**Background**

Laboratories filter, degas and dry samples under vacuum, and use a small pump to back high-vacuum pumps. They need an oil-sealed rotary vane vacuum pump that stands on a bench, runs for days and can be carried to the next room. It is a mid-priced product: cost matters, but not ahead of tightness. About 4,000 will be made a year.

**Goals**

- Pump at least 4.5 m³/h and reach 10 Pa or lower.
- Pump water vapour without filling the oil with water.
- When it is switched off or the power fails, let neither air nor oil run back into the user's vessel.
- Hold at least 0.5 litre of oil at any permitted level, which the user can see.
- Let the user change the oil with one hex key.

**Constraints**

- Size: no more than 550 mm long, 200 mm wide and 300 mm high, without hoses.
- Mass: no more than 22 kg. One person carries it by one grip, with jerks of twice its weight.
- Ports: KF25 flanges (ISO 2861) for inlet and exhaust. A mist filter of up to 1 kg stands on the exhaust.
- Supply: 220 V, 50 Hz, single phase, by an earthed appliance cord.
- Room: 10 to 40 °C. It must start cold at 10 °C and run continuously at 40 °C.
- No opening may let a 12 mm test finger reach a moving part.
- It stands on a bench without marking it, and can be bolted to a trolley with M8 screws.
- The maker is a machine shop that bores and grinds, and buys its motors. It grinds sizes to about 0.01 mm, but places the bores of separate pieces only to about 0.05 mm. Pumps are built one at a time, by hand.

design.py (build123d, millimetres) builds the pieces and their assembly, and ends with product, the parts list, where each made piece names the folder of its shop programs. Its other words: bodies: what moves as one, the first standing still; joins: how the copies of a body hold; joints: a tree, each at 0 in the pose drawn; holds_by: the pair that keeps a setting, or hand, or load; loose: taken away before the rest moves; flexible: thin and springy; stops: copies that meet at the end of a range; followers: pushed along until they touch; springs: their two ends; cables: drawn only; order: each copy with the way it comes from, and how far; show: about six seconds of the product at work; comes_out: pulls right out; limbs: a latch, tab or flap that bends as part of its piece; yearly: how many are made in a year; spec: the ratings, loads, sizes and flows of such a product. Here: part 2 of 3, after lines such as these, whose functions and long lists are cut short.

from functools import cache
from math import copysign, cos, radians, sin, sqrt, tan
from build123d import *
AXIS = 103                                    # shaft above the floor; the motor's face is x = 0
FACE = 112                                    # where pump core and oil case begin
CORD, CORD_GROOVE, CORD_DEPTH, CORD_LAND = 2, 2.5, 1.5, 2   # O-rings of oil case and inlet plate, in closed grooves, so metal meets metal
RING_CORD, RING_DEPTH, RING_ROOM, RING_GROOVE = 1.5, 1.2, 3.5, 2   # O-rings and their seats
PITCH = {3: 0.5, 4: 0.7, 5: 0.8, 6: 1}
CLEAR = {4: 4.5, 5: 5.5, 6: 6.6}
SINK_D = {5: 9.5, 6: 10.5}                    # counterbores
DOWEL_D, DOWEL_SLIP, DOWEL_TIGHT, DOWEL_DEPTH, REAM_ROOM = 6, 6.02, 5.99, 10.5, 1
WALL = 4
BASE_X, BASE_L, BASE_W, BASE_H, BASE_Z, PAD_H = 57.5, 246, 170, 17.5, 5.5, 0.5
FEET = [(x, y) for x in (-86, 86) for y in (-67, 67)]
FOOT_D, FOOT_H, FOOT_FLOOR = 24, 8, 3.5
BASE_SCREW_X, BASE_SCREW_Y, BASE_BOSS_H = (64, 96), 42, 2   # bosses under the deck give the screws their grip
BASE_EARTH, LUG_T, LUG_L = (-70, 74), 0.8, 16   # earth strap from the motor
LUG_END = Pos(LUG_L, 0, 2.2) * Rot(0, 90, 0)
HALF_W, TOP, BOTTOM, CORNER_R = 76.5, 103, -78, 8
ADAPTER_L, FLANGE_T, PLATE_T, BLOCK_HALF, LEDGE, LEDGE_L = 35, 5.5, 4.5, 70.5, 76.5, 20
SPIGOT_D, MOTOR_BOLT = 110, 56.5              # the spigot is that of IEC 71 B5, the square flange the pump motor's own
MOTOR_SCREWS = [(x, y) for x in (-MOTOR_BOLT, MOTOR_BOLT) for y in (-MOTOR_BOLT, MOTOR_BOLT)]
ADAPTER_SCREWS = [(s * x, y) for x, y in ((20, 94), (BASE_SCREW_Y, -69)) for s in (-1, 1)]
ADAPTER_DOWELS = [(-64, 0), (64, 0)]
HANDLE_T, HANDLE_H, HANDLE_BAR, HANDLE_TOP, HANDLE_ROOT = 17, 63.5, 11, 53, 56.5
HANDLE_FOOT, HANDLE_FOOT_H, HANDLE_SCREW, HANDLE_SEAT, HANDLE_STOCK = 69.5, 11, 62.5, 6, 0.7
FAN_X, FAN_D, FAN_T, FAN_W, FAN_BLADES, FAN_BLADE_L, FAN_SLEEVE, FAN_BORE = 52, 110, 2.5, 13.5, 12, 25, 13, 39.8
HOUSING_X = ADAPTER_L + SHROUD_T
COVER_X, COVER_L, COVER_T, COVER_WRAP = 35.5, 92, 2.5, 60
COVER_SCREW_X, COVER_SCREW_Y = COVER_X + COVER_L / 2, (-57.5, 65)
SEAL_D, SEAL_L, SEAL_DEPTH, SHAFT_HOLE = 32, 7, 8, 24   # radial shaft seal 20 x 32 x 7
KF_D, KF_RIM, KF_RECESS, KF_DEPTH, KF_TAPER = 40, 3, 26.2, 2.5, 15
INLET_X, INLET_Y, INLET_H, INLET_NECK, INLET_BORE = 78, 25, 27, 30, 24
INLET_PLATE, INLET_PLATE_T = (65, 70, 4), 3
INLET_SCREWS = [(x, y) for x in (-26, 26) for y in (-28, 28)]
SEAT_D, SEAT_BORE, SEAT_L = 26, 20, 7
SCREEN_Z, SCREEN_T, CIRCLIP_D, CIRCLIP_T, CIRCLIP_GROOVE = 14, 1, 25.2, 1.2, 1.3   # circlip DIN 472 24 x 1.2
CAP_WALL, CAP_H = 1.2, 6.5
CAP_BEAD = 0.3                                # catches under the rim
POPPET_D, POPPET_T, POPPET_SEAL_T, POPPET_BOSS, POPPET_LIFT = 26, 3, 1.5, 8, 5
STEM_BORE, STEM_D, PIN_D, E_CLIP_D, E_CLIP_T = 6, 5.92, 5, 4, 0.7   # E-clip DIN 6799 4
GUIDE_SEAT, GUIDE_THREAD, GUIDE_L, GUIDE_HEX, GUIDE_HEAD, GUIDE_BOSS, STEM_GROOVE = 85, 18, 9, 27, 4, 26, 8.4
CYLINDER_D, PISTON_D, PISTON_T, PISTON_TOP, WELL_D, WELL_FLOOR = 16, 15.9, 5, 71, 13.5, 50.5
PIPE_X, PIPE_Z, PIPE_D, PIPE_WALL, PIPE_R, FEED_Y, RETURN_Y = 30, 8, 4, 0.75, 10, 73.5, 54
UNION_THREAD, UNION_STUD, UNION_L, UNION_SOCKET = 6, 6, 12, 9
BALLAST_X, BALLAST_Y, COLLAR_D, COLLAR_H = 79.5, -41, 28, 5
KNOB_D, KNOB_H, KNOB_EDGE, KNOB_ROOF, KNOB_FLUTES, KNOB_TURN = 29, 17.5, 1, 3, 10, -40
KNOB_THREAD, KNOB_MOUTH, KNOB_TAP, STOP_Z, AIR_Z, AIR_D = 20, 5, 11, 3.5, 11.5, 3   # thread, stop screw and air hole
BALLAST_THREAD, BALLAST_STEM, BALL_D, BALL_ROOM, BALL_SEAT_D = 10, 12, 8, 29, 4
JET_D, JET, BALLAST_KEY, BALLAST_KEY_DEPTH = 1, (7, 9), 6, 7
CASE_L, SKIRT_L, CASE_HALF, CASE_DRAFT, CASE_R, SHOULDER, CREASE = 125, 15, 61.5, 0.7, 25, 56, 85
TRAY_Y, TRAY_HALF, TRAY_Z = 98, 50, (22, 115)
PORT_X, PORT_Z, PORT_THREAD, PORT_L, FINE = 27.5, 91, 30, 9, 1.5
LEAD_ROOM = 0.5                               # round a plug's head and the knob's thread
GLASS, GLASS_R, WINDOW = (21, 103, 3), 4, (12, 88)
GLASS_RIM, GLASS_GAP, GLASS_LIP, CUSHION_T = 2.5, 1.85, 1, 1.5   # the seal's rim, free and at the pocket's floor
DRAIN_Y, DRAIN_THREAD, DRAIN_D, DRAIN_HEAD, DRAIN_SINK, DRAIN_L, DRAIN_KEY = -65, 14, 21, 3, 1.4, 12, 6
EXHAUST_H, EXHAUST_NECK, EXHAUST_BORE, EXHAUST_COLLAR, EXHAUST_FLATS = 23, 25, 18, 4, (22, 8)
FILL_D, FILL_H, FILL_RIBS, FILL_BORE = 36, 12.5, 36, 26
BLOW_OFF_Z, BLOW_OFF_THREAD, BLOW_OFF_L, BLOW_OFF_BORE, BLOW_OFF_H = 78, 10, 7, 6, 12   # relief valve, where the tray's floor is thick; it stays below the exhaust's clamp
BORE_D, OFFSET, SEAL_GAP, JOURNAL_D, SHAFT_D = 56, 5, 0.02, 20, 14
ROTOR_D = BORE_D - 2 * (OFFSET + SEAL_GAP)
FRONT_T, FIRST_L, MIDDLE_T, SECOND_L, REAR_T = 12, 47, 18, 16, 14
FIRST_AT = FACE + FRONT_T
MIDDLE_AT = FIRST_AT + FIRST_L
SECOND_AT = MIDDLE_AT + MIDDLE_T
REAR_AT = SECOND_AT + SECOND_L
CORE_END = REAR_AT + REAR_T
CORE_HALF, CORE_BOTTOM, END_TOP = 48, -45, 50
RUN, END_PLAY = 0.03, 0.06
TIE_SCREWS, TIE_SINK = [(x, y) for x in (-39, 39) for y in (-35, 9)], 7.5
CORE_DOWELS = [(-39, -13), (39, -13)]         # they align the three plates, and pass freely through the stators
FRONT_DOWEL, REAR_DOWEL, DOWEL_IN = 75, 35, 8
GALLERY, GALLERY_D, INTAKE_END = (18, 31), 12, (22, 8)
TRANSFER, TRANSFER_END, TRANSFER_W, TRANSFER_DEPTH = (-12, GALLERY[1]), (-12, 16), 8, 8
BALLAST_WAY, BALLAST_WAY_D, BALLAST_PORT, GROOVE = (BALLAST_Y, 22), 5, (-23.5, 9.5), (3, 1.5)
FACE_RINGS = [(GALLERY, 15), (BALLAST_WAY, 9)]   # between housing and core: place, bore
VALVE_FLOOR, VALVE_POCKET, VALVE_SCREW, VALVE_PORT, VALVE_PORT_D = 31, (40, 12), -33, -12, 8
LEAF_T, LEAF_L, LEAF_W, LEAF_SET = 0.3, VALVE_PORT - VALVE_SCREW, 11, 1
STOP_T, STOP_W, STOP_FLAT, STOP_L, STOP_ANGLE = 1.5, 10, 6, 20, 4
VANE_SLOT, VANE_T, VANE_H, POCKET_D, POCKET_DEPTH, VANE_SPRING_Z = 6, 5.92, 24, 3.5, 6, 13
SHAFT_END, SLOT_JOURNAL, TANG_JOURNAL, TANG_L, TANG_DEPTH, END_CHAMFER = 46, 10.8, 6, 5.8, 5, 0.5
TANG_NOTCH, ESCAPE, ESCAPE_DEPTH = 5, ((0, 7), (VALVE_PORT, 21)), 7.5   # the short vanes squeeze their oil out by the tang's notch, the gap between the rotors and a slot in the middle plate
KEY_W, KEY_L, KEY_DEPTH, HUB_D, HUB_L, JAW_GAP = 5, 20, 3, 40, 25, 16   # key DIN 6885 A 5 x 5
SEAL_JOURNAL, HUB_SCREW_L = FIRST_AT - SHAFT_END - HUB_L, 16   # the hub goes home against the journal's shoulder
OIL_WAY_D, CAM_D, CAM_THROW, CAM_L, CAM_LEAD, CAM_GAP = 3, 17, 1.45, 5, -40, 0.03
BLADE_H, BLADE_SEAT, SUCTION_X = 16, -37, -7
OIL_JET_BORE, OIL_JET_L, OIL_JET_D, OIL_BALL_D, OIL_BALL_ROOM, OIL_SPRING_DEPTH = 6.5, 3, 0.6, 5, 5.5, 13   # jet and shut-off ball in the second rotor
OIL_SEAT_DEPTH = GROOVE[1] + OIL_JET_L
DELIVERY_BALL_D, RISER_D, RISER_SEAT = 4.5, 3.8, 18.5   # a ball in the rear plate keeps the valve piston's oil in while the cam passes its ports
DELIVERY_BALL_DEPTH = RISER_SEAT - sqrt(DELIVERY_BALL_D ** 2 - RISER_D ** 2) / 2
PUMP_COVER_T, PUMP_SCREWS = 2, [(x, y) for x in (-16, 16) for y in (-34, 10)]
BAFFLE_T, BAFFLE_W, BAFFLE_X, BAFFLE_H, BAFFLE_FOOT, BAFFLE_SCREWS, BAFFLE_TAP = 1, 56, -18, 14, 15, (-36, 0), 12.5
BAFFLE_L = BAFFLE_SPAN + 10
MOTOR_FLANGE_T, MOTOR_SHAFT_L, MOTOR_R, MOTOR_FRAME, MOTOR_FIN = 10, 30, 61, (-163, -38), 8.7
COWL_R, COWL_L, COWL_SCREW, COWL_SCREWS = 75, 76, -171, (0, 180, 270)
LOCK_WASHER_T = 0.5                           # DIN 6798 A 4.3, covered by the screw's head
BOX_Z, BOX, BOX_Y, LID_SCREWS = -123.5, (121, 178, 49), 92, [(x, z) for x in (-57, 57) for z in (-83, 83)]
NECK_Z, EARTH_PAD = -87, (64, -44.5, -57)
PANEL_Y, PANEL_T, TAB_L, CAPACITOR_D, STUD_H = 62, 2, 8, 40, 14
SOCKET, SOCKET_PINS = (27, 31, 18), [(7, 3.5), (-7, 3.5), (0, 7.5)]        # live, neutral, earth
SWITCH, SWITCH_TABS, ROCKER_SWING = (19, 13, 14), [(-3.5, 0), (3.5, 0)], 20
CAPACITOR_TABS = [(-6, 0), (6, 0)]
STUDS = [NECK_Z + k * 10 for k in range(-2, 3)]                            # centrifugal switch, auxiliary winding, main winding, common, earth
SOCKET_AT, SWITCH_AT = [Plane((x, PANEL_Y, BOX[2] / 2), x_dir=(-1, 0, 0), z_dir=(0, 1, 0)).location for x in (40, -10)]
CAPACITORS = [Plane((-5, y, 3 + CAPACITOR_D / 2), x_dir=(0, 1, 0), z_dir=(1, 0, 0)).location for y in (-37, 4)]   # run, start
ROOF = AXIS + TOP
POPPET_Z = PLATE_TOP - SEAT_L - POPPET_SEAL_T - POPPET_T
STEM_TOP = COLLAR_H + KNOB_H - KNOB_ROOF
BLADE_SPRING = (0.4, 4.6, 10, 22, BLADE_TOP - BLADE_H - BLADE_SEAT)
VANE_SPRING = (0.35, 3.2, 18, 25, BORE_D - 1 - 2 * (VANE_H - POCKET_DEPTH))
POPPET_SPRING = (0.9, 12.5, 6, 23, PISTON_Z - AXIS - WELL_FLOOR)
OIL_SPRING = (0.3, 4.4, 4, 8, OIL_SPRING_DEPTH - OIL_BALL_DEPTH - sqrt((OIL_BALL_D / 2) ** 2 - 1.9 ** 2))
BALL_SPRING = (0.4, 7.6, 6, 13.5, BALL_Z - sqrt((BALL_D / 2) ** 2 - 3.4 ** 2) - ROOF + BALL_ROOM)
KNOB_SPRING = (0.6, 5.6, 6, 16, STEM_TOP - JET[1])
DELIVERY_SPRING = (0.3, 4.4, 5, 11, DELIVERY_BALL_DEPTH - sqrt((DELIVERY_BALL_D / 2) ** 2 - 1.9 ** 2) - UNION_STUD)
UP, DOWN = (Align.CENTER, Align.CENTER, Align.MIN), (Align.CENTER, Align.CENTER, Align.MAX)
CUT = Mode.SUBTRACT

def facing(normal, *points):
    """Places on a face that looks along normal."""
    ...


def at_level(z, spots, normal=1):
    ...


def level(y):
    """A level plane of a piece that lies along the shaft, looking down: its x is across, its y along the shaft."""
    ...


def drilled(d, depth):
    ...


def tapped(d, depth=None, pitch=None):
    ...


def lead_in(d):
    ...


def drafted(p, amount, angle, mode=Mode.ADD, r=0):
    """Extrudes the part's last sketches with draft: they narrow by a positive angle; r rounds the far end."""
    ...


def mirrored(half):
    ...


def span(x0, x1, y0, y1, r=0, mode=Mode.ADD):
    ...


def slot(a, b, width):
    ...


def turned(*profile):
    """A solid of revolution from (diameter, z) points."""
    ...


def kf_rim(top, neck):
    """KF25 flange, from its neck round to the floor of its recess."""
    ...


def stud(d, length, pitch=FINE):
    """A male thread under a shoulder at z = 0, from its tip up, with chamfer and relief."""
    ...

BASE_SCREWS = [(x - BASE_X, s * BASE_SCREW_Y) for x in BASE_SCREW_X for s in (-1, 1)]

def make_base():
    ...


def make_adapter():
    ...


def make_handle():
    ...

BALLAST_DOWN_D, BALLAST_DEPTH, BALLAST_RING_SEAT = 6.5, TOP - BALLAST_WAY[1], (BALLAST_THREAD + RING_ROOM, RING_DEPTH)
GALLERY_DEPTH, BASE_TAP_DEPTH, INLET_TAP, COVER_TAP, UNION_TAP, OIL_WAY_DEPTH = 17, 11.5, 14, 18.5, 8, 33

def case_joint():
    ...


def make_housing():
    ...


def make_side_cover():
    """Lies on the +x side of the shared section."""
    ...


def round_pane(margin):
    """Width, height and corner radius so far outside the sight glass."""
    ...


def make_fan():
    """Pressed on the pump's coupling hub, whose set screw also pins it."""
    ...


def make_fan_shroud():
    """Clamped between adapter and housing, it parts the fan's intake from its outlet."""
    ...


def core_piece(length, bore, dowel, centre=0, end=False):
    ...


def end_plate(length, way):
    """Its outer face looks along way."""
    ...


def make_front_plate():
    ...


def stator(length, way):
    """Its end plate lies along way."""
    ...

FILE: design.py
def make_first_stator():
    with BuildPart() as p:
        add(stator(FIRST_L, -1))
        with BuildSketch(Plane.XY.offset(FIRST_L)):
            slot(TRANSFER, TRANSFER_END, TRANSFER_W)
        extrude(amount=-TRANSFER_DEPTH, mode=CUT)
        with at_level(FIRST_L, [BALLAST_WAY]):
            drilled(BALLAST_WAY_D, FIRST_L)
    return p.part


def make_second_stator():
    return stator(SECOND_L, 1)

def make_middle_plate():
    with BuildPart() as p:
        add(core_piece(MIDDLE_T, JOURNAL_D, DOWEL_SLIP))
        for z, way in ((0, -1), (MIDDLE_T, 1)):
            with at_level(z, [(0, 0)], way):
                lead_in(JOURNAL_D)
        for spot, d in ((GALLERY, GALLERY_D), (BALLAST_WAY, BALLAST_WAY_D)):
            with at_level(MIDDLE_T, [spot]):
                drilled(d, MIDDLE_T)
        with BuildSketch():                                        # from the first stage to the second
            slot(TRANSFER, GALLERY, TRANSFER_W)
        extrude(amount=TRANSFER_DEPTH, mode=CUT)
        with BuildSketch(Plane.XY.offset(MIDDLE_T)):               # ballast air into the second stage
            slot(BALLAST_WAY, BALLAST_PORT, GROOVE[0])
        extrude(amount=-GROOVE[1], mode=CUT)
        with BuildSketch(Plane.XY.offset(MIDDLE_T)):               # oil into the second stage, beside its exhaust port
            slot(*ESCAPE, GROOVE[0])
        extrude(amount=-ESCAPE_DEPTH, mode=CUT)
    return p.part


SUCTION = ((SUCTION_X, CORE_BOTTOM - 3), (SUCTION_X, -6))
DELIVERY, RISER_DEPTH = ((-SUCTION_X, SUCTION[1][1]), (PIPE_X, 0)), END_TOP + 1
BLADE_VENT = ((SUCTION_X, BLADE_SEAT + GROOVE[0] / 2), (VANE_SLOT / 2, BLADE_SEAT + GROOVE[0] / 2))


def make_rear_plate():
    with BuildPart() as p:
        add(end_plate(REAR_T, 1))
        with at_level(REAR_T, TIE_SCREWS):
            drilled(SINK_D[6], TIE_SINK)
        with at_level(REAR_T, PUMP_SCREWS):
            tapped(4)
        with BuildSketch(Plane.XY.offset(REAR_T)):                 # the oil pump's blade slot, intake and delivery
            slot((0, BLADE_SEAT + VANE_SLOT / 2), (0, 0), VANE_SLOT)
            slot(*SUCTION, GROOVE[0])
            slot(*BLADE_VENT, GROOVE[0])
            slot(*DELIVERY, GROOVE[0])
        extrude(amount=-CAM_L, mode=CUT)
        with facing((0, 1, 0), (PIPE_X, END_TOP, PIPE_Z)):         # past the delivery ball, up to the oil pipe
            drilled(UNION_THREAD, UNION_TAP)
            drilled(UNION_THREAD - PITCH[UNION_THREAD], RISER_SEAT)
            drilled(RISER_D, RISER_DEPTH)
    return p.part


JOURNAL = JOURNAL_D - RUN
FIRST_BODY, SECOND_BODY = FIRST_L - END_PLAY, SECOND_L - END_PLAY
DRIVE_END = SHAFT_END - FIRST_AT
SLOT_END, TANG_END, CAM_END = FIRST_BODY + SLOT_JOURNAL, -TANG_JOURNAL - TANG_L, SECOND_BODY + REAR_T - CAM_GAP
KEY_Z = DRIVE_END + HUB_L / 2
FIRST_PROFILE = [(SHAFT_D - 1, DRIVE_END), (SHAFT_D, DRIVE_END + 0.5), (SHAFT_D, -SEAL_JOURNAL), (JOURNAL - 2, -SEAL_JOURNAL), (JOURNAL, 3 - SEAL_JOURNAL), (JOURNAL, 0),
                 (ROTOR_D, 0), (ROTOR_D, FIRST_BODY), (JOURNAL, FIRST_BODY), (JOURNAL, SLOT_END - END_CHAMFER), (JOURNAL - 2 * END_CHAMFER, SLOT_END)]
SECOND_PROFILE = [(JOURNAL - 2 * END_CHAMFER, TANG_END), (JOURNAL, TANG_END + END_CHAMFER), (JOURNAL, 0), (ROTOR_D, 0), (ROTOR_D, SECOND_BODY), (JOURNAL, SECOND_BODY), (JOURNAL, CAM_END)]


def rotor(profile, length):
    with BuildPart() as p:
        add(turned((0, profile[0][1]), *profile, (0, profile[-1][1])))
        Box(BORE_D, VANE_SLOT, length, align=UP, mode=CUT)
    return p.part


def keyway(z):
    """A closed keyway on the +y side of a 14 mm shaft."""
    with BuildPart() as p:
        with BuildSketch(level(SHAFT_D / 2 - KEY_DEPTH)):
            slot((0, z - (KEY_L - KEY_W) / 2), (0, z + (KEY_L - KEY_W) / 2), KEY_W)
        extrude(amount=-KEY_W)
    return p.part


def make_first_rotor():
    """It has no oil way: the high-vacuum stage gets only the trickle that passes its two bearings."""
    with BuildPart() as p:
        add(rotor(FIRST_PROFILE, FIRST_BODY))
        add(keyway(KEY_Z), mode=CUT)
        with Locations((0, 0, SLOT_END)):
            Box(VANE_SLOT, BORE_D, TANG_DEPTH, align=DOWN, mode=CUT)
    return p.part


CAM_GROOVE = ((0, 0), (12 * cos(radians(CAM_LEAD)), 12 * sin(radians(CAM_LEAD))))


def make_second_rotor():
    with BuildPart() as p:
        add(rotor(SECOND_PROFILE, SECOND_BODY))
        with Locations(*[Pos(0, s * VANE_T / 2, TANG_END) * Rot(45, 0, 0) for s in (-1, 1)]):
            Box(BORE_D, sqrt(2) * END_CHAMFER, sqrt(2) * END_CHAMFER, mode=CUT)
        with BuildSketch(Plane.XY.offset(TANG_END)):               # tang
            Circle(JOURNAL_D)
            Rectangle(BORE_D, VANE_T, mode=CUT)
            Rectangle(TANG_NOTCH, JOURNAL_D)
        extrude(amount=TANG_L, mode=CUT)
        with BuildSketch(Plane.XY.offset(CAM_END)):                # oil pump cam
            Circle(JOURNAL_D)
            with Locations((CAM_THROW, 0)):
                Circle(CAM_D / 2, mode=CUT)
        extrude(amount=-CAM_L, mode=CUT)
        with BuildSketch(Plane.XY.offset(CAM_END)):                # takes the oil ahead of the cam to the jet
            slot(*CAM_GROOVE, GROOVE[0])
        extrude(amount=-GROOVE[1], mode=CUT)
        with Locations((0, 0, CAM_END)):
            drilled(OIL_JET_BORE, OIL_SEAT_DEPTH)
            drilled(OIL_BALL_ROOM, OIL_SPRING_DEPTH)
            drilled(OIL_WAY_D, CAM_END - TANG_END)
    return p.part


OIL_JET_OUT = [(OIL_JET_BORE - 0.3, 0), (OIL_JET_BORE + 0.06, 0.4), (OIL_JET_BORE + 0.06, OIL_JET_L)]
OIL_JET_IN = [(OIL_JET_D, OIL_JET_L), (OIL_JET_D, OIL_JET_L - 1), (OIL_WAY_D, OIL_JET_L - 1), (OIL_WAY_D, 0)]


def make_oil_jet():
    """Meters the second stage's oil. Its ball lifts at 1.3 bar: the oil pump opens it, but vacuum can't, so a stopped pump draws no oil."""
    return turned(*OIL_JET_OUT, *OIL_JET_IN)


PIPE_START = (REAR_AT + PIPE_Z, PIPE_X, AXIS + END_TOP + UNION_L - UNION_SOCKET)
PIPE_RISE, PIPE_RUN = AXIS + FEED_Y - PIPE_START[2] - PIPE_R, PIPE_START[0] - PIPE_R - FACE - UNION_L + UNION_SOCKET


def make_oil_pipe():
    """From the oil pump to the piston of the anti-suckback valve."""
    with BuildPart() as p:
        with BuildLine(Plane.XZ):
            rise = Line((0, 0), (0, PIPE_RISE))
            bend = JernArc(rise @ 1, rise % 1, PIPE_R, 90)
            Line(bend @ 1, bend @ 1 + (bend % 1) * PIPE_RUN)
        with BuildSketch():
            Circle(PIPE_D / 2)
            Circle(PIPE_D / 2 - PIPE_WALL, mode=CUT)
        sweep()
    return p.part


VANES = {"long": (FIRST_BODY - END_PLAY, VANE_H, (-VANE_SPRING_Z, VANE_SPRING_Z)), "short": (SECOND_BODY - END_PLAY, VANE_H, (0,)), "blade": (CAM_L - 2 * END_PLAY, BLADE_H, ())}


def vane(length, height, pockets):
    """Its tip is at x = 0 and points along +x."""
    with BuildPart() as p:
        with BuildSketch():
            span(-height, -VANE_T / 2, -VANE_T / 2, VANE_T / 2)
            with Locations((-VANE_T / 2, 0)):
                Circle(VANE_T / 2)
        extrude(amount=length / 2, both=True)
        for z in pockets:
            with facing((-1, 0, 0), (-height, 0, z)):
                drilled(POCKET_D, POCKET_DEPTH)
    return p.part


def make_long_vane():
    return vane(*VANES["long"])


def make_short_vane():
    return vane(*VANES["short"])


def make_oil_blade():
    """Rides on the cam; too much oil pressure lifts it off, as a relief valve."""
    return vane(*VANES["blade"])

def make_oil_pump_cover():
    with BuildPart() as p:
        with BuildSketch():
            span(-23, 23, CORE_BOTTOM + 2, 17, 7)
            slot(*DELIVERY, 10)
            with Locations(*PUMP_SCREWS):
                Circle(CLEAR[4] / 2, mode=CUT)
        extrude(amount=PUMP_COVER_T)
    return p.part

def make_valve_leaf():
    """Lies flat on its port; when free it is set down a little, so it presses."""
    with BuildPart() as p:
        with BuildSketch() as s:
            with Locations((0, 0), (LEAF_L, 0)):
                Circle(LEAF_W / 2)
            span(0, LEAF_L, -2.5, 2.5)
            fillet([v for v in s.vertices() if abs(v.Y) > 1], 3)
            Circle(CLEAR[4] / 2, mode=CUT)
        extrude(amount=LEAF_T)
    return p.part


def strip(t, width, first, *legs):
    """Sheet bent to an inside radius of t: a flat along +x, then (angle, flat) in turn."""
    with BuildPart() as p:
        with BuildSketch(Plane.XZ):
            with BuildLine():
                run = Line((0, t / 2), (first, t / 2))
                for angle, flat in legs:
                    arc = JernArc(run @ 1, run % 1, 1.5 * t, angle)
                    run = Line(arc @ 1, arc @ 1 + (arc % 1) * flat)
            trace(line_width=t)
        extrude(amount=width / 2, both=True)
    return p.part


def make_valve_stop():
    with BuildPart() as p:
        with Locations((-LEAF_W / 2, 0)):
            add(strip(STOP_T, STOP_W, LEAF_W / 2 + STOP_FLAT, (STOP_ANGLE, STOP_L)))
        Hole(CLEAR[4] / 2)
    return p.part


BAFFLE_RISE, BAFFLE_ROOF = BAFFLE_H - 3 * BAFFLE_T, BAFFLE_L - 2 * BAFFLE_FOOT - 6 * BAFFLE_T
BAFFLE_LEGS = [(90, BAFFLE_RISE), (-90, BAFFLE_ROOF), (-90, BAFFLE_RISE), (90, BAFFLE_FOOT)]
BAFFLE_HOLES = [(x, y - BAFFLE_X) for x in (5, BAFFLE_L - 5) for y in BAFFLE_SCREWS]


def make_baffle():
    with BuildPart() as p:
        add(strip(BAFFLE_T, BAFFLE_W, BAFFLE_FOOT, *BAFFLE_LEGS))
        with at_level(BAFFLE_T, BAFFLE_HOLES):
            drilled(CLEAR[4], BAFFLE_T)
    return p.part


def spring(wire, outer, coils, free, fitted):
    with BuildPart() as p:
        Cylinder(outer / 2, fitted, align=UP)
        Hole(outer / 2 - wire)
    return p.part


def make_blade_spring():
    return spring(*BLADE_SPRING)


def make_vane_spring():
    return spring(*VANE_SPRING)


def make_poppet_spring():
    return spring(*POPPET_SPRING)


def make_oil_spring():
    return spring(*OIL_SPRING)


def make_delivery_spring():
    return spring(*DELIVERY_SPRING)


def make_ball_spring():
    return spring(*BALL_SPRING)


def make_knob_spring():
    """Loads the knob's thread, so that the knob stays where it is set."""
    return spring(*KNOB_SPRING)


# ---------------------------------------------------------------- gaskets

def window_sheet(margin, t):
    with BuildPart() as p:
        with BuildSketch():
            RectangleRounded(*round_pane(margin))
            SlotOverall(WINDOW[1] + 1, WINDOW[0] + 1, rotation=90, mode=CUT)
        extrude(amount=t)
    return p.part


def make_glass_cushion():
    return window_sheet(GLASS_GAP, CUSHION_T)


def make_glass_seal():
    """Its rim is squeezed between the pane's edge and the pocket, so the slender frame carries no sealing force."""
    with BuildPart() as p:
        add(window_sheet(GLASS_RIM, GLASS[2]))
        with BuildSketch(Plane.XY.offset(GLASS_LIP)):
            RectangleRounded(*round_pane(0))
        extrude(amount=GLASS[2], mode=CUT)
    return p.part


def make_poppet_seal():
    with BuildPart() as p:
        Cylinder(POPPET_D / 2, POPPET_SEAL_T, align=UP)
        Hole(POPPET_BOSS / 2)
    return p.part


# ---------------------------------------------------------------- ports, valves and caps

def make_inlet_plate():
    with BuildPart() as p:
        with BuildSketch():
            RectangleRounded(*INLET_PLATE)
            Circle(SEAT_D / 2 + 0.1, mode=CUT)
            with Locations(*INLET_SCREWS):
                Circle(CLEAR[5] / 2, mode=CUT)
        extrude(amount=INLET_PLATE_T)
    return p.part


INLET_OUT = [(SEAT_D, -SEAT_L), (SEAT_D, 0), (INLET_NECK, 0), *kf_rim(INLET_H, INLET_NECK)[:3]]
INLET_IN = [*kf_rim(INLET_H, INLET_NECK)[3:], (INLET_BORE, INLET_H - KF_DEPTH), (INLET_BORE, SCREEN_Z), (SEAT_BORE, SCREEN_Z), (SEAT_BORE, -SEAT_L)]
CIRCLIP_Z = SCREEN_Z + SCREEN_T


def make_inlet():
    with BuildPart() as p:
        add(turned(*INLET_OUT, *INLET_IN))
        with Locations((0, 0, CIRCLIP_Z + CIRCLIP_GROOVE)):
            drilled(CIRCLIP_D, CIRCLIP_GROOVE)
    return p.part


STEM_L = POPPET_Z - AXIS - PISTON_TOP
E_CLIP_GROOVE = (-STEM_L - PISTON_T - E_CLIP_T - 0.1, -STEM_L - PISTON_T - 0.05)
STEM_END = E_CLIP_GROOVE[0] - 2
POPPET_STEM = [(PIN_D - 1, STEM_END), (PIN_D, STEM_END + 0.5), (PIN_D, -STEM_L), (STEM_D - 0.2, -STEM_L), (STEM_D, 0.4 - STEM_L), (STEM_D, 0), (POPPET_D, 0)]
POPPET_HEAD = [(POPPET_D, POPPET_T), (POPPET_BOSS, POPPET_T), (POPPET_BOSS, POPPET_T + POPPET_SEAL_T),
               (POPPET_BOSS + 2, POPPET_T + POPPET_SEAL_T), (POPPET_BOSS + 2, POPPET_T + POPPET_SEAL_T + 0.5), (POPPET_BOSS, POPPET_T + POPPET_SEAL_T + 2)]


def make_poppet():
    """Shuts upward, so that air which leaks back presses it tighter"""
    low, high = E_CLIP_GROOVE
    groove = [(PIN_D, low), (E_CLIP_D, low), (E_CLIP_D, high), (PIN_D, high)]
    return turned((0, STEM_END), *POPPET_STEM[:2], *groove, *POPPET_STEM[2:], *POPPET_HEAD, (0, POPPET_HEAD[-1][1]))


PISTON_OUT, PISTON_HOLE = [(PISTON_D - 0.6, 0), (PISTON_D, 0.3), (PISTON_D, PISTON_T)], PIN_D + 0.1


def make_valve_piston():
    """0.7 bar of oil pushes it down. When the pump stops, the oil escapes round it in about a second"""
    return turned(*PISTON_OUT, (PISTON_HOLE, PISTON_T), (PISTON_HOLE, 0))


STEM_RING_Z = -1


def make_valve_guide():
    """Closes the cylinder and seals the poppet's stem."""
    with BuildPart() as p:
        add(turned((0, -GUIDE_L), *stud(GUIDE_THREAD, GUIDE_L), (0, 0)))
        with BuildSketch():
            RegularPolygon(GUIDE_HEX / 2, 6, major_radius=False)
        extrude(amount=GUIDE_HEAD)
        Hole(STEM_BORE / 2)
        with Locations((0, 0, STEM_RING_Z)):
            Cylinder(STEM_GROOVE / 2, RING_GROOVE, mode=CUT)
    return p.part


def make_dust_cap():
    roof, bore, bead = CAP_H - CAP_WALL, KF_D + 0.2, KF_D - 2 * CAP_BEAD
    with BuildPart() as p:
        Cone(bore / 2 + CAP_WALL + 0.2, bore / 2 + CAP_WALL, CAP_H, align=UP)
        fillet(p.edges().sort_by(Axis.Z)[-1], 1.5)
        add(turned((0, 0), (bore + 0.2, 0), (bead, 1.3), (bead, 1.6), (bore, roof - KF_RIM), (bore - 0.1, roof), (0, roof)), mode=CUT)
        with Locations((0, 0, CAP_H)):
            Cone(10, 11, 0.3, align=DOWN, mode=CUT)
    return p.part


STOP_GROOVE = COLLAR_H + STOP_Z + 1.5 + 1       # the stop screw meets this shoulder after one turn
BALLAST_OUT = [*stud(BALLAST_THREAD, BALLAST_STEM, 1), (COLLAR_D - 0.6, 0), (COLLAR_D, 0.3), (COLLAR_D, COLLAR_H - 0.6), (COLLAR_D - 0.6, COLLAR_H - 0.3), (16, COLLAR_H - 0.3), (16, STOP_GROOVE),
               (KNOB_THREAD, STOP_GROOVE), (KNOB_THREAD, STOP_GROOVE + 2.6), (KNOB_THREAD - 2.6, STOP_GROOVE + 3.9), (KNOB_THREAD - 2.6, STEM_TOP)]
BALLAST_IN = [(BALLAST_RING_SEAT[0], STEM_TOP), (BALLAST_RING_SEAT[0], STEM_TOP - RING_DEPTH), (BALLAST_KEY, STEM_TOP - RING_DEPTH), (BALLAST_KEY, JET[1]),
              (JET_D, JET[1]), (JET_D, JET[0]), (BALL_SEAT_D, JET[0]), (BALL_SEAT_D, -BALLAST_STEM)]


def make_ballast_seat():
    with BuildPart() as p:
        add(turned(*BALLAST_OUT, *BALLAST_IN))
        with BuildSketch(Plane.XY.offset(STEM_TOP)):
            RegularPolygon(BALLAST_KEY / 2, 6, major_radius=False)
        extrude(amount=-BALLAST_KEY_DEPTH, mode=CUT)
    return p.part


KNOB_CORE = KNOB_H - KNOB_ROOF


@cache
def knob_section():
    with BuildSketch() as s:
        Circle(KNOB_D / 2)
        with PolarLocations(KNOB_D / 2 + 3.1, KNOB_FLUTES, 180 / KNOB_FLUTES):
            Circle(4, mode=CUT)
    return s.face()


def make_ballast_knob():
    """Screwed down, its roof shuts the seat's O-ring; one turn up lets air in."""
    with BuildPart() as p:
        extrude(knob_section(), KNOB_H)
        add(turned((KNOB_D - 2 * KNOB_EDGE, KNOB_H), (KNOB_D + 2, KNOB_H - KNOB_EDGE - 1), (KNOB_D + 2, KNOB_H)), mode=CUT)
        with at_level(0, [(0, 0)], -1):
            drilled(KNOB_THREAD + LEAD_ROOM, KNOB_MOUTH)
            drilled(KNOB_THREAD, KNOB_TAP)
            drilled(KNOB_THREAD - 1, KNOB_CORE)
        with facing((1, 0, 0), (KNOB_D / 2, 0, STOP_Z), (KNOB_D / 2, 0, AIR_Z)):
            drilled(AIR_D, 7)
    return p.part


EXHAUST_OUT = [*stud(PORT_THREAD, PORT_L), (KF_D, 0), (KF_D, EXHAUST_COLLAR), (EXHAUST_NECK, EXHAUST_COLLAR), (EXHAUST_NECK, EXHAUST_H - 9), *kf_rim(EXHAUST_H, EXHAUST_NECK + 4)[:3]]
EXHAUST_IN = [*kf_rim(EXHAUST_H, EXHAUST_NECK)[3:], (EXHAUST_BORE + 5, EXHAUST_H - KF_DEPTH), (EXHAUST_BORE, EXHAUST_H - 9), (EXHAUST_BORE, -PORT_L)]


def make_exhaust():
    across, high = EXHAUST_FLATS
    with BuildPart() as p:
        add(turned(*EXHAUST_OUT, *EXHAUST_IN))
        with Locations(*[(s * (across / 2 + 2), 0, EXHAUST_COLLAR) for s in (-1, 1)]):
            Box(4, KF_D, high, align=UP, mode=CUT)
    return p.part


@cache
def fill_cap_moulding():
    lean = FILL_H * tan(radians(1))
    with BuildPart() as p:
        Cone(FILL_D / 2, FILL_D / 2 - lean, FILL_H, align=UP)
        chamfer(p.edges().sort_by(Axis.Z)[-1], 1.2)
        with PolarLocations(FILL_D / 2 + 0.2, FILL_RIBS, 180 / FILL_RIBS):
            Cone(0.9, 0.9 + lean, FILL_H, align=UP, mode=CUT)
        Cone(PORT_THREAD / 2 + 0.2, PORT_THREAD / 2 + 0.4, PORT_L, align=DOWN)
        with Locations((0, 0, -PORT_L)):
            Cone(FILL_BORE / 2 - 1, FILL_BORE / 2 - 1.3, PORT_L + FILL_H - 3, align=UP, mode=CUT)
    return p.part


def make_fill_cap():
    with BuildPart() as p:
        add(fill_cap_moulding())
        add(turned((FILL_D, -PORT_L), *stud(PORT_THREAD, PORT_L), (FILL_D, 0)), mode=CUT)
    return p.part


DRAIN_OUT = [*stud(DRAIN_THREAD, DRAIN_L), (DRAIN_D, 0), (DRAIN_D, DRAIN_HEAD - 0.6), (DRAIN_D - 1.2, DRAIN_HEAD)]
DRAIN_SOCKET = 5


def make_drain_plug():
    with BuildPart() as p:
        add(turned((0, -DRAIN_L), *DRAIN_OUT, (0, DRAIN_HEAD)))
        with BuildSketch(Plane.XY.offset(DRAIN_HEAD)):
            RegularPolygon(DRAIN_KEY / 2, 6, major_radius=False)
        extrude(amount=-DRAIN_SOCKET, mode=CUT)
        with Locations((0, 0, DRAIN_HEAD)):
            drilled(DRAIN_KEY, DRAIN_SOCKET + 1.5)
    return p.part


# ---------------------------------------------------------------- bought parts

def make_motor():
    back, front = MOTOR_FRAME
    with BuildPart() as p:
        add(turned((15.1, 0), (SPIGOT_D - 8, 0), (SPIGOT_D - 8, 3), (SPIGOT_D - 0.03, 3), (SPIGOT_D - 0.03, 0), (116, 0), (116, -18), (2 * MOTOR_R, -24), (2 * MOTOR_R, front + 2), (2 * MOTOR_R - 3, front + 1),
                   (2 * MOTOR_R, front), (2 * MOTOR_R, back - 20), (70, back - 30), (15.1, back - 30)))
        with BuildSketch():
            RectangleRounded(2 * MOTOR_BOLT + 17, 2 * MOTOR_BOLT + 17, 8.5)
            Circle(SPIGOT_D / 2 - 4, mode=CUT)
            with Locations(*MOTOR_SCREWS):
                Circle(CLEAR[6] / 2, mode=CUT)
        extrude(amount=-MOTOR_FLANGE_T)
        with BuildSketch(Plane.XY.offset(back)):                   # cooling fins
            for y in [k * MOTOR_FIN for k in range(-5, 6)]:
                reach = 2 * min(sqrt(COWL_R ** 2 - y * y) - 2, 70)
                with Locations((0, y)):
                    Rectangle(reach, 2)
                span(y - 1, y + 1, -reach / 2, COWL_R - (1 if abs(y) < 40 else 12))
            Circle(MOTOR_R - 1, mode=CUT)
        extrude(amount=front - back - 4)
        for a in (0, 180):                                         # pads for feet, on either side
            with Locations(Rot(0, 0, a)):
                with Locations(*[(-54, y, z) for y in (-45, 45) for z in (-120, -79)]):
                    Box(20, 19, 18)
                with Locations(*[(-46, y, z) for y in (-53, 53) for z in (-120, -79)]):
                    Box(16, 18, 17)
                with Locations(*[Pos(0, 0, z) * Rot(0, 0, 153) * Pos(65, 0) for z in (back + 7, front - 7)]):
                    Box(12, 14, 11)
        for s in (-1, 1):
            with facing((s, 0, 0), *[(s * 64, y, z) for y in (-45, 45) for z in (-120, -79)]):
                Cylinder(7.5, 1, align=UP)
                with Locations((0, 0, 1)):
                    drilled(8, 12)
        with Locations(*[(x, -52, (back + front) / 2) for x in (-35, 35)]):   # rails under the frame
            Box(19, 26, front - back)
        for s in (-1, 1):                                          # earthing pads
            with facing((s, 0, 0), (s * EARTH_PAD[0], s * EARTH_PAD[1], EARTH_PAD[2])):
                Box(15, 15, 20, align=DOWN)
                drilled(4, 9)
        with facing((-1, 0, 0), (-71, 0, -143), (-71, 0, -63)):    # rivet bosses
            Cylinder(3.5, 12, align=DOWN)
            drilled(2.5, 5)
        with Locations((0, BOX_Y - 28, NECK_Z)):                   # neck under the box
            Box(60, 56, 80)
        with facing((0, 1, 0), *[(0, BOX_Y, z) for z in STUDS]):
            Cylinder(4, 5, align=UP)
            Cylinder(2, STUD_H, align=UP)
        with Locations(*[Rot(0, 0, a) * Pos(COWL_R - 1.2, 0, COWL_SCREW) * Rot(0, 90, 0) for a in COWL_SCREWS]):
            Cylinder(5, COWL_R - MOTOR_R, align=DOWN)
            drilled(4, 8)
    return p.part


def make_motor_cowl():
    def shell(inset):
        with BuildPart() as s:
            with BuildSketch():
                Circle(COWL_R - inset)
                with GridLocations(138, 138, 2, 2):
                    Rectangle(60 + 2 * inset, 60 + 2 * inset, mode=CUT)
                Circle(COWL_R - 6 - inset)
                with PolarLocations(COWL_R - 14, 4, 45):
                    Circle(12.5 - inset)
            extrude(amount=inset - COWL_L)
            with BuildPart(mode=Mode.INTERSECT) as dome:
                Cylinder(COWL_R - inset + 0.5, COWL_L - inset, align=DOWN)
                fillet(dome.edges().sort_by(Axis.Z)[0], 20 - inset)
        return s.part
    with BuildPart() as p:
        add(shell(0))
        add(shell(1), mode=CUT)
        with BuildSketch(Plane.XY.offset(-COWL_L)):                # grille
            with Locations(*[(x, y) for x in range(-40, 41, 10) for y in range(-40, 41, 10) if 15 < sqrt(x * x + y * y) < 48]):
                Rectangle(7.5, 7.5)
        extrude(amount=2, mode=CUT)
        with Locations(*[Rot(0, 0, a) * Pos(COWL_R, 0, COWL_SCREW - MOTOR_FRAME[0]) * Rot(0, 90, 0) for a in COWL_SCREWS]):
            drilled(CLEAR[4], 2)
    return p.part


def make_motor_box():
    """Its x lies along the shaft."""
    w, l, h = BOX
    with BuildPart() as p:
        with BuildSketch(Plane.XY.offset(h)):
            RectangleRounded(l, w + 2, 5)
        drafted(p, -h, 2)
        with Locations((15, PANEL_Y - 2, h / 2)):                  # the panel and the whole inside
            Box(90, 4, 40)
        with Locations((15, PANEL_Y - PANEL_T - 2, h / 2)):
            Box(84, 4, 36, mode=CUT)
        with BuildSketch(Plane.XY.offset(3)):
            Rectangle(l - 9, w - 5)
            with GridLocations(l, w, 2, 2):
                Rectangle(22, 18, mode=CUT)
        extrude(amount=h, mode=CUT)
        with Locations((NECK_Z - BOX_Z, 0)):
            Box(50, 26, 6, mode=CUT)
        for at, (across, high, depth) in ((SOCKET_AT, SOCKET), (SWITCH_AT, SWITCH)):
            with Locations(at):
                Box(across + 0.2, high + 0.2, depth, align=DOWN, mode=CUT)
        with at_level(h, [(z, x) for x, z in LID_SCREWS]):
            drilled(4, 10)
    return p.part


def snap_in(w, h, depth, tabs):
    """A panel part with a bezel, two sprung barbs and flat tabs."""
    with BuildPart() as p:
        Box(w + 3, h + 3, 2, align=UP)
        with BuildSketch(Plane.XZ):
            Polygon(*mirrored([(w / 2, 0), (w / 2, -PANEL_T), (w / 2 + 0.6, -PANEL_T), (w / 2, -PANEL_T - 4), (w / 2, -depth)]), align=None)
        extrude(amount=h / 2, both=True)
        with at_level(-depth, tabs):
            Box(0.8, 4.8, TAB_L, align=DOWN)
    return p.part


def make_mains_socket():
    """Appliance inlet IEC 60320 C14; the fuse in its drawer lies ahead of the live tab."""
    with BuildPart() as p:
        add(snap_in(*SOCKET, SOCKET_PINS))
        with BuildSketch(Plane.XY.offset(2)) as mouth:
            span(-12, 12, -2.5, 13.5)
            chamfer(mouth.vertices().group_by(Axis.Y)[-1], 4.5)
        extrude(amount=-17, mode=CUT)
        with Locations((0, -9.5, 2)):
            Box(24, 9, 1, align=UP)
        with at_level(-15, SOCKET_PINS):
            Box(2, 4, 14, align=UP)
    return p.part


def make_switch():
    return snap_in(*SWITCH, SWITCH_TABS) - Box(16.5, 10.2, 12)


def make_rocker():
    with BuildPart() as p:
        with BuildSketch(Plane.XZ):
            Polygon(*mirrored([(5, -3), (7.5, 0), (7, 5), (1, 4)]), align=None)
        extrude(amount=5, both=True)
    return p.part


def make_capacitor():
    with BuildPart() as p:
        Cylinder(CAPACITOR_D / 2, 70, align=DOWN)
        with Locations(*CAPACITOR_TABS):
            Box(0.8, 4.8, TAB_L, align=UP)
    return p.part


def make_earth_lug():
    with BuildPart() as p:
        with BuildSketch():
            Circle(4)
            span(0, LUG_L - 4, -1.5, 1.5)
            Circle(2.15, mode=CUT)
        extrude(amount=LUG_T)
        with Locations(LUG_END):
            Cylinder(2, 8, align=DOWN)
    return p.part

def make_motor_lid():
    w, l, h = BOX
    with BuildPart() as p:
        with BuildSketch(Plane.XY.offset(-3)):
            RectangleRounded(l + 5, w + 7, 6)
        extrude(amount=12)
        with BuildSketch(Plane.YZ):
            with BuildLine():
                ThreePointArc((-w / 2 - 4, 3.5), (0, 8), (w / 2 + 4, 3.5))
                Polyline((w / 2 + 4, 3.5), (w / 2 + 4, -4), (-w / 2 - 4, -4), (-w / 2 - 4, 3.5))
            make_face()
        extrude(amount=l, both=True, mode=Mode.INTERSECT)
        fillet(p.faces().sort_by(Axis.Z)[-1].edges(), 1.5)
        with BuildSketch():
            RectangleRounded(l + 0.4, w + 2.4, 5)
        extrude(amount=-3, mode=CUT)
        with at_level(9, [(z, x) for x, z in LID_SCREWS]):
            drilled(8.2, 5)
            drilled(CLEAR[4], 9)
    return p.part

def make_motor_shaft():
    fan = MOTOR_FRAME[0] - 62
    with BuildPart() as p:
        add(turned((0, fan), (100, fan), (100, fan + 2), (24, fan + 2), (24, fan + 28), (15, fan + 28), (15, 0), (SHAFT_D, 0), (SHAFT_D, MOTOR_SHAFT_L), (0, MOTOR_SHAFT_L)))
        with Locations((0, 0, fan + 1)):
            with PolarLocations(31, 8):
                Box(40, 2, 26, align=UP)
        add(keyway(MOTOR_SHAFT_L - HUB_L / 2), mode=CUT)
    return p.part


def jaws(angles, width, inner):
    with BuildSketch() as s:
        for a in angles:
            Polygon((0, 0), *[Vector(HUB_D, 0).rotate(Axis.Z, a + k * width / 2) for k in (-1, 1)], align=None)
        Circle(HUB_D / 2, mode=Mode.INTERSECT)
        Circle(inner, mode=CUT)
    return s.sketch


def make_coupling_hub():
    """Its jaws stand on z = 0."""
    with BuildPart() as p:
        Cylinder(HUB_D / 2, HUB_L, align=DOWN)
        drilled(SHAFT_D + 0.02, HUB_L)
        with at_level(-HUB_L, [(0, 0)], -1):
            lead_in(SHAFT_D + 0.02)
        with Locations((0, 4.65)):
            Box(KEY_W, 9.3, HUB_L, align=DOWN, mode=CUT)
        with facing((0, 1, 0), (0, HUB_D / 2, -HUB_L / 2)):
            drilled(5, HUB_D / 2)
        extrude(jaws((0, 120, 240), 36, 10), JAW_GAP - 2, (0, 0, 1))
    return p.part


def make_coupling_spider():
    with BuildPart() as p:
        with BuildSketch():
            add(jaws(range(30, 360, 60), 24, 8))
            Circle(9.5)
            Circle(5, mode=CUT)
        extrude(amount=JAW_GAP / 2 - 1, both=True)
        with PolarLocations(15, 6, 30):                            # pips keep the hubs apart
            Cylinder(1.5, JAW_GAP - 0.6)
    return p.part


def make_screen():
    """It lifts out by its pin."""
    with BuildPart() as p:
        with BuildSketch():
            Circle(INLET_BORE / 2 - 0.1)
            with Locations(*[(2.5 * i, 2.5 * j) for i in range(-4, 5) for j in range(-4, 5) if 0 < i * i + j * j < 15]):
                Rectangle(2, 2, mode=CUT)
        extrude(amount=SCREEN_T)
        Cylinder(1.25, INLET_H - KF_DEPTH - SCREEN_Z - 1, align=UP)
    return p.part


def make_circlip():
    with BuildPart() as p:
        with BuildSketch():
            Circle(CIRCLIP_D / 2)
            Circle(CIRCLIP_D / 2 - 2.2, mode=CUT)
            with Locations((9.7, -3.5), (9.7, 3.5)):
                Circle(2)
                Circle(1, mode=CUT)
            span(0, CIRCLIP_D, -2, 2, mode=CUT)
        extrude(amount=CIRCLIP_T)
    return p.part


def make_e_clip():
    with BuildPart() as p:
        with BuildSketch():
            Circle(4.5)
            Circle(E_CLIP_D / 2, mode=CUT)
            span(0, 5, -1.65, 1.65, mode=CUT)
        extrude(amount=E_CLIP_T)
    return p.part


def make_pipe_union():
    with BuildPart() as p:
        with BuildSketch():
            RegularPolygon(4.5, 6, major_radius=False)
        extrude(amount=UNION_L)
        Cylinder(UNION_THREAD / 2, UNION_STUD, align=DOWN)
        Hole(PIPE_D / 2 - PIPE_WALL)
        with Locations((0, 0, UNION_L)):
            drilled(PIPE_D, UNION_SOCKET)
    return p.part


def make_relief_valve():
    """Its sprung top lets air out of the oil case when the exhaust is blocked."""
    with BuildPart() as p:
        with BuildSketch():
            RegularPolygon(6.5, 6, major_radius=False)
        extrude(amount=5)
        Cylinder(5.5, BLOW_OFF_H, align=UP)
        Cylinder(BLOW_OFF_THREAD / 2, BLOW_OFF_L, align=DOWN)
        with at_level(-BLOW_OFF_L, [(0, 0)], -1):
            drilled(BLOW_OFF_BORE, BLOW_OFF_L + 5)
    return p.part


def make_glass():
    with BuildPart() as p:
        with BuildSketch():
            RectangleRounded(*round_pane(0))
        extrude(amount=GLASS[2])
    return p.part


def make_foot():
    return turned((5.5, 0), (FOOT_D, 0), (FOOT_D, 2 - FOOT_H), (FOOT_D - 3, -FOOT_H), (12, -FOOT_H), (12, -FOOT_FLOOR), (5.5, -FOOT_FLOOR))


def make_shaft_seal():
    return turned((SEAL_D + 0.2, 0), (SEAL_D + 0.2, SEAL_L), (SEAL_D - 3, SEAL_L), (SEAL_D - 3, 1.5), (JOURNAL_D + 3, 1.5), (JOURNAL_D + 3, 6), (JOURNAL_D + 1, 6), (JOURNAL_D - 0.4, 5), (JOURNAL_D + 1.5, 0))


def o_ring(bore, cord=RING_CORD):
    return Torus((bore + cord) / 2, cord / 2)


def laid_ring(line):
    """An O-ring as it lies in a groove along the outline of a face."""
    with BuildPart() as p:
        with BuildSketch(line.outer_wire() ^ 0):
            Circle(CORD / 2)
        sweep(path=line.outer_wire())
    return Pos(0, 0, -CORD_DEPTH / 2) * p.part


def dowel(length):
    return turned((0, 0), (4.8, 0), (DOWEL_D, 0.6), (DOWEL_D, length - 0.6), (4.8, length), (0, length))


def make_lock_washer():
    return turned((4.3, 0), (8, 0), (8, LOCK_WASHER_T), (4.3, LOCK_WASHER_T))


def screw(kind, d, length):
    across, high, key = {"cap": {4: (7, 4, 3), 5: (8.5, 5, 4), 6: (10, 6, 5)}, "button": {4: (7.6, 2.2, 2.5), 5: (9.5, 2.75, 3)},
                         "pan": {4: (8, 3.1, 4.4)}, "sunk": {5: (11.2, 0, 3)}, "set": {3: (3, 0, 1.5), 5: (5, 0, 2.5)}}[kind][d]
    head = {"cap": [(d, 0), (across, 0), (across, 0.9 * high), (0.9 * across, high)], "button": [(d, 0), (across, 0), (0.9 * across, 0.4 * high), (0.5 * across, high)],
            "pan": [(d, 0), (across, 0), (across, 0.4 * high), (0.6 * across, high)], "sunk": [(d, (d - across) / 2), (across, 0)], "set": [(d, 0)]}[kind]
    with BuildPart() as p:
        add(turned((0, -length), (0.8 * d, -length), (d, 0.1 * d - length), *head, (0, high)))
        with BuildSketch(Plane.XY.offset(high)):
            if kind == "pan":
                with PolarLocations(0, 2, 0, 180):
                    Rectangle(key, 1)
            else:
                RegularPolygon(key / 2, 6, major_radius=False)
        extrude(amount=-0.55 * (high or d / 1.5), mode=CUT)
    return p.part


# ---------------------------------------------------------------- assembly

def on_shaft(x, across=0, up=0):
    return Plane((x, across, AXIS + up), x_dir=(0, 1, 0), z_dir=(1, 0, 0)).location


def vane_tip(angle):
    """How far a vane reaches at this angle, from +x across toward the top."""
    r = VANE_T / 2
    return sqrt((BORE_D / 2 - r) ** 2 - (OFFSET * cos(radians(angle))) ** 2) - OFFSET * sin(radians(angle)) + r


def spring_seat(x, angle):
    """The floor of a vane's spring pocket."""
    return on_shaft(x) * Rot(0, 0, angle) * Pos(vane_tip(angle) - VANE_H + POCKET_DEPTH, 0) * Rot(0, -90, 0)


FLIP = Rot(0, 180, 0)
PORT_RING, DRAIN_RING, GUIDE_RING = 27, 11.5, 15.5   # bores of the O-rings that are stretched on to necks
FIRST_MID, SECOND_MID, BLADE_X = FIRST_AT + FIRST_L / 2, SECOND_AT + SECOND_L / 2, CORE_END - CAM_L / 2
FIRST_VANES, SECOND_VANES = (0, 180), (90, 270)
VANE_SPRINGS = [(FIRST_MID - VANE_SPRING_Z, FIRST_VANES), (FIRST_MID + VANE_SPRING_Z, FIRST_VANES), (SECOND_MID, SECOND_VANES)]
CASE_END, ROTOR_END = FACE + CASE_L, SECOND_AT + END_PLAY / 2 + CAM_END
OIL_SPRING_X = ROTOR_END - OIL_SPRING_DEPTH
DELIVERY_BALL_AT, DELIVERY_SPRING_TOP, DELIVERY_SPRING_FOOT = [[*PIPE_START[:2], AXIS + END_TOP - depth] for depth in (DELIVERY_BALL_DEPTH, UNION_STUD, UNION_STUD + DELIVERY_SPRING[4])]
INLET = Pos(INLET_X, INLET_Y)
GUIDE = INLET * Pos(0, 0, AXIS + GUIDE_SEAT)
BALLAST = Pos(BALLAST_X, BALLAST_Y)
KNOB = BALLAST * Pos(0, 0, ROOF + COLLAR_H) * Rot(0, 0, KNOB_TURN)
PORTS = [Pos(FACE + PORT_Z, s * PORT_X, AXIS + TRAY_Y) for s in (-1, 1)]
VALVES = [Pos(x, VALVE_SCREW, AXIS + VALVE_FLOOR) * Rot(0, 0, 90) for x in (FIRST_MID, SECOND_MID)]
BAFFLE = Pos(FACE + FRONT_T / 2 - 5, BAFFLE_X, AXIS + END_TOP)
COWL_SEATS = [on_shaft(COWL_SCREW) * Rot(0, 0, a) * Pos(COWL_R, 0) * Rot(0, 90, 0) for a in COWL_SCREWS]
MOTOR_BOX = Pos(BOX_Z, 0, AXIS + BOX_Y)
HUBS = [on_shaft(MOTOR_SHAFT_L), on_shaft(SHAFT_END) * FLIP]
LUGS = [on_shaft(0) * Plane(EARTH_PAD, x_dir=(0, -1, 0), z_dir=(1, 0, 0)).location, Pos(BASE_X, 0, BASE_Z + BASE_H) * Pos(*BASE_EARTH) * Rot(0, 0, 180)]

if __name__ == "__main__":
    cover, foot, hub, key, leaf, stop = make_side_cover(), make_foot(), make_coupling_hub(), keyway(0), make_valve_leaf(), make_valve_stop()
    long_vane, short_vane, vane_spring = make_long_vane(), make_short_vane(), make_vane_spring()
    m4, m5, m6 = screw("cap", 4, 8), screw("cap", 5, 14), screw("cap", 6, 16)
    assembly = Compound(children=[
        Pos(BASE_X, 0, BASE_Z) * make_base(),  # Base-1
        *[Pos(BASE_X + x, y, FOOT_H) * foot for x, y in FEET],  # Foot
        *[Pos(BASE_X + x, y, FOOT_H - FOOT_FLOOR) * FLIP * screw("button", 5, 12) for x, y in FEET],  # Foot screw
        *[Pos(BASE_X + x, y, BASE_Z + BASE_H - WALL - BASE_BOSS_H) * FLIP * m6 for x, y in BASE_SCREWS],  # Base screw
        on_shaft(HOUSING_X) * make_housing(),  # Housing-1
        on_shaft(FACE - SEAL_DEPTH) * make_shaft_seal(),  # Shaft seal-1
        on_shaft(FACE - RING_DEPTH / 2, *GALLERY) * o_ring(FACE_RINGS[0][1]),  # Gallery ring-1
        on_shaft(FACE - RING_DEPTH / 2, *BALLAST_WAY) * o_ring(FACE_RINGS[1][1]),  # Passage ring-1
        on_shaft(FACE) * laid_ring(case_joint()),  # Case gasket-1
        on_shaft(COVER_X) * cover,  # Side cover-1
        on_shaft(COVER_X + COVER_L) * FLIP * cover,  # Side cover-2
        *[Pos(COVER_SCREW_X, s * (HALF_W + COVER_T), AXIS + y) * Rot(-90 * s, 0, 0) * screw("button", 5, 14) for s in (1, -1) for y in COVER_SCREW_Y],  # Cover screw
        on_shaft(ADAPTER_L) * make_fan_shroud(),  # Fan shroud-1
        on_shaft(0) * make_adapter(),  # Adapter-1
        *[on_shaft(HOUSING_X - 10, *at) * dowel(20) for at in ADAPTER_DOWELS],  # Adapter dowel
        *[on_shaft(ADAPTER_L - FLANGE_T, *at) * FLIP * m6 for at in ADAPTER_SCREWS],  # Adapter screw
        on_shaft(0, 0, LEDGE - HANDLE_STOCK) * make_handle(),  # Handle-1
        *[Pos(HANDLE_T / 2, s * HANDLE_SCREW, AXIS + LEDGE - HANDLE_STOCK + HANDLE_SEAT) * m5 for s in (-1, 1)],  # Handle screw
        on_shaft(0) * make_motor(),  # Motor-1
        on_shaft(0) * make_motor_shaft(),  # Motor shaft-1
        on_shaft(MOTOR_FRAME[0]) * make_motor_cowl(),  # Motor cowl-1
        *[at * make_lock_washer() for at in COWL_SEATS],  # Lock washer
        *[at * Pos(0, 0, LOCK_WASHER_T) * screw("pan", 4, 8) for at in COWL_SEATS],  # Cowl screw
        MOTOR_BOX * make_motor_box(),  # Motor box-1
        MOTOR_BOX * SOCKET_AT * make_mains_socket(),  # Mains socket-1
        MOTOR_BOX * SWITCH_AT * make_switch(),  # Switch-1
        MOTOR_BOX * SWITCH_AT * Rot(0, -ROCKER_SWING / 2, 0) * make_rocker(),  # Rocker-1
        MOTOR_BOX * CAPACITORS[0] * make_capacitor(),  # Capacitor-1
        MOTOR_BOX * CAPACITORS[1] * make_capacitor(),  # Start capacitor-1
        MOTOR_BOX * Pos(0, 0, BOX[2]) * make_motor_lid(),  # Motor lid-1
        *[MOTOR_BOX * Pos(z, x, BOX[2] + 4) * screw("pan", 4, 12) for x, z in LID_SCREWS],  # Lid screw
        *[on_shaft(-MOTOR_FLANGE_T, *at) * FLIP * screw("cap", 6, 20) for at in MOTOR_SCREWS],  # Motor screw
        *[at * make_earth_lug() for at in LUGS],  # Earth lug
        *[at * Pos(0, 0, LUG_T) * screw("pan", 4, 5) for at in LUGS],  # Earth screw
        *[at * hub for at in HUBS],  # Coupling hub
        on_shaft(MOTOR_SHAFT_L + JAW_GAP / 2) * make_coupling_spider(),  # Coupling spider-1
        *[at * Pos(0, 0, -HUB_L / 2) * key for at in HUBS],  # Key
        *[at * Pos(0, SHAFT_D / 2 - KEY_DEPTH + KEY_W + HUB_SCREW_L, -HUB_L / 2) * Rot(-90, 0, 0) * screw("set", 5, HUB_SCREW_L) for at in HUBS],  # Hub screw
        on_shaft(FAN_X) * make_fan(),  # Fan-1
        on_shaft(FACE) * make_front_plate(),  # Front plate-1
        on_shaft(FIRST_AT) * make_first_stator(),  # First stator-1
        on_shaft(MIDDLE_AT) * make_middle_plate(),  # Middle plate-1
        on_shaft(SECOND_AT) * make_second_stator(),  # Second stator-1
        on_shaft(REAR_AT) * make_rear_plate(),  # Rear plate-1
        *[on_shaft(FACE - DOWEL_IN, *at) * dowel(FRONT_DOWEL) for at in CORE_DOWELS],  # Front dowel
        *[on_shaft(SECOND_AT - DOWEL_IN, *at) * dowel(REAR_DOWEL) for at in CORE_DOWELS],  # Rear dowel
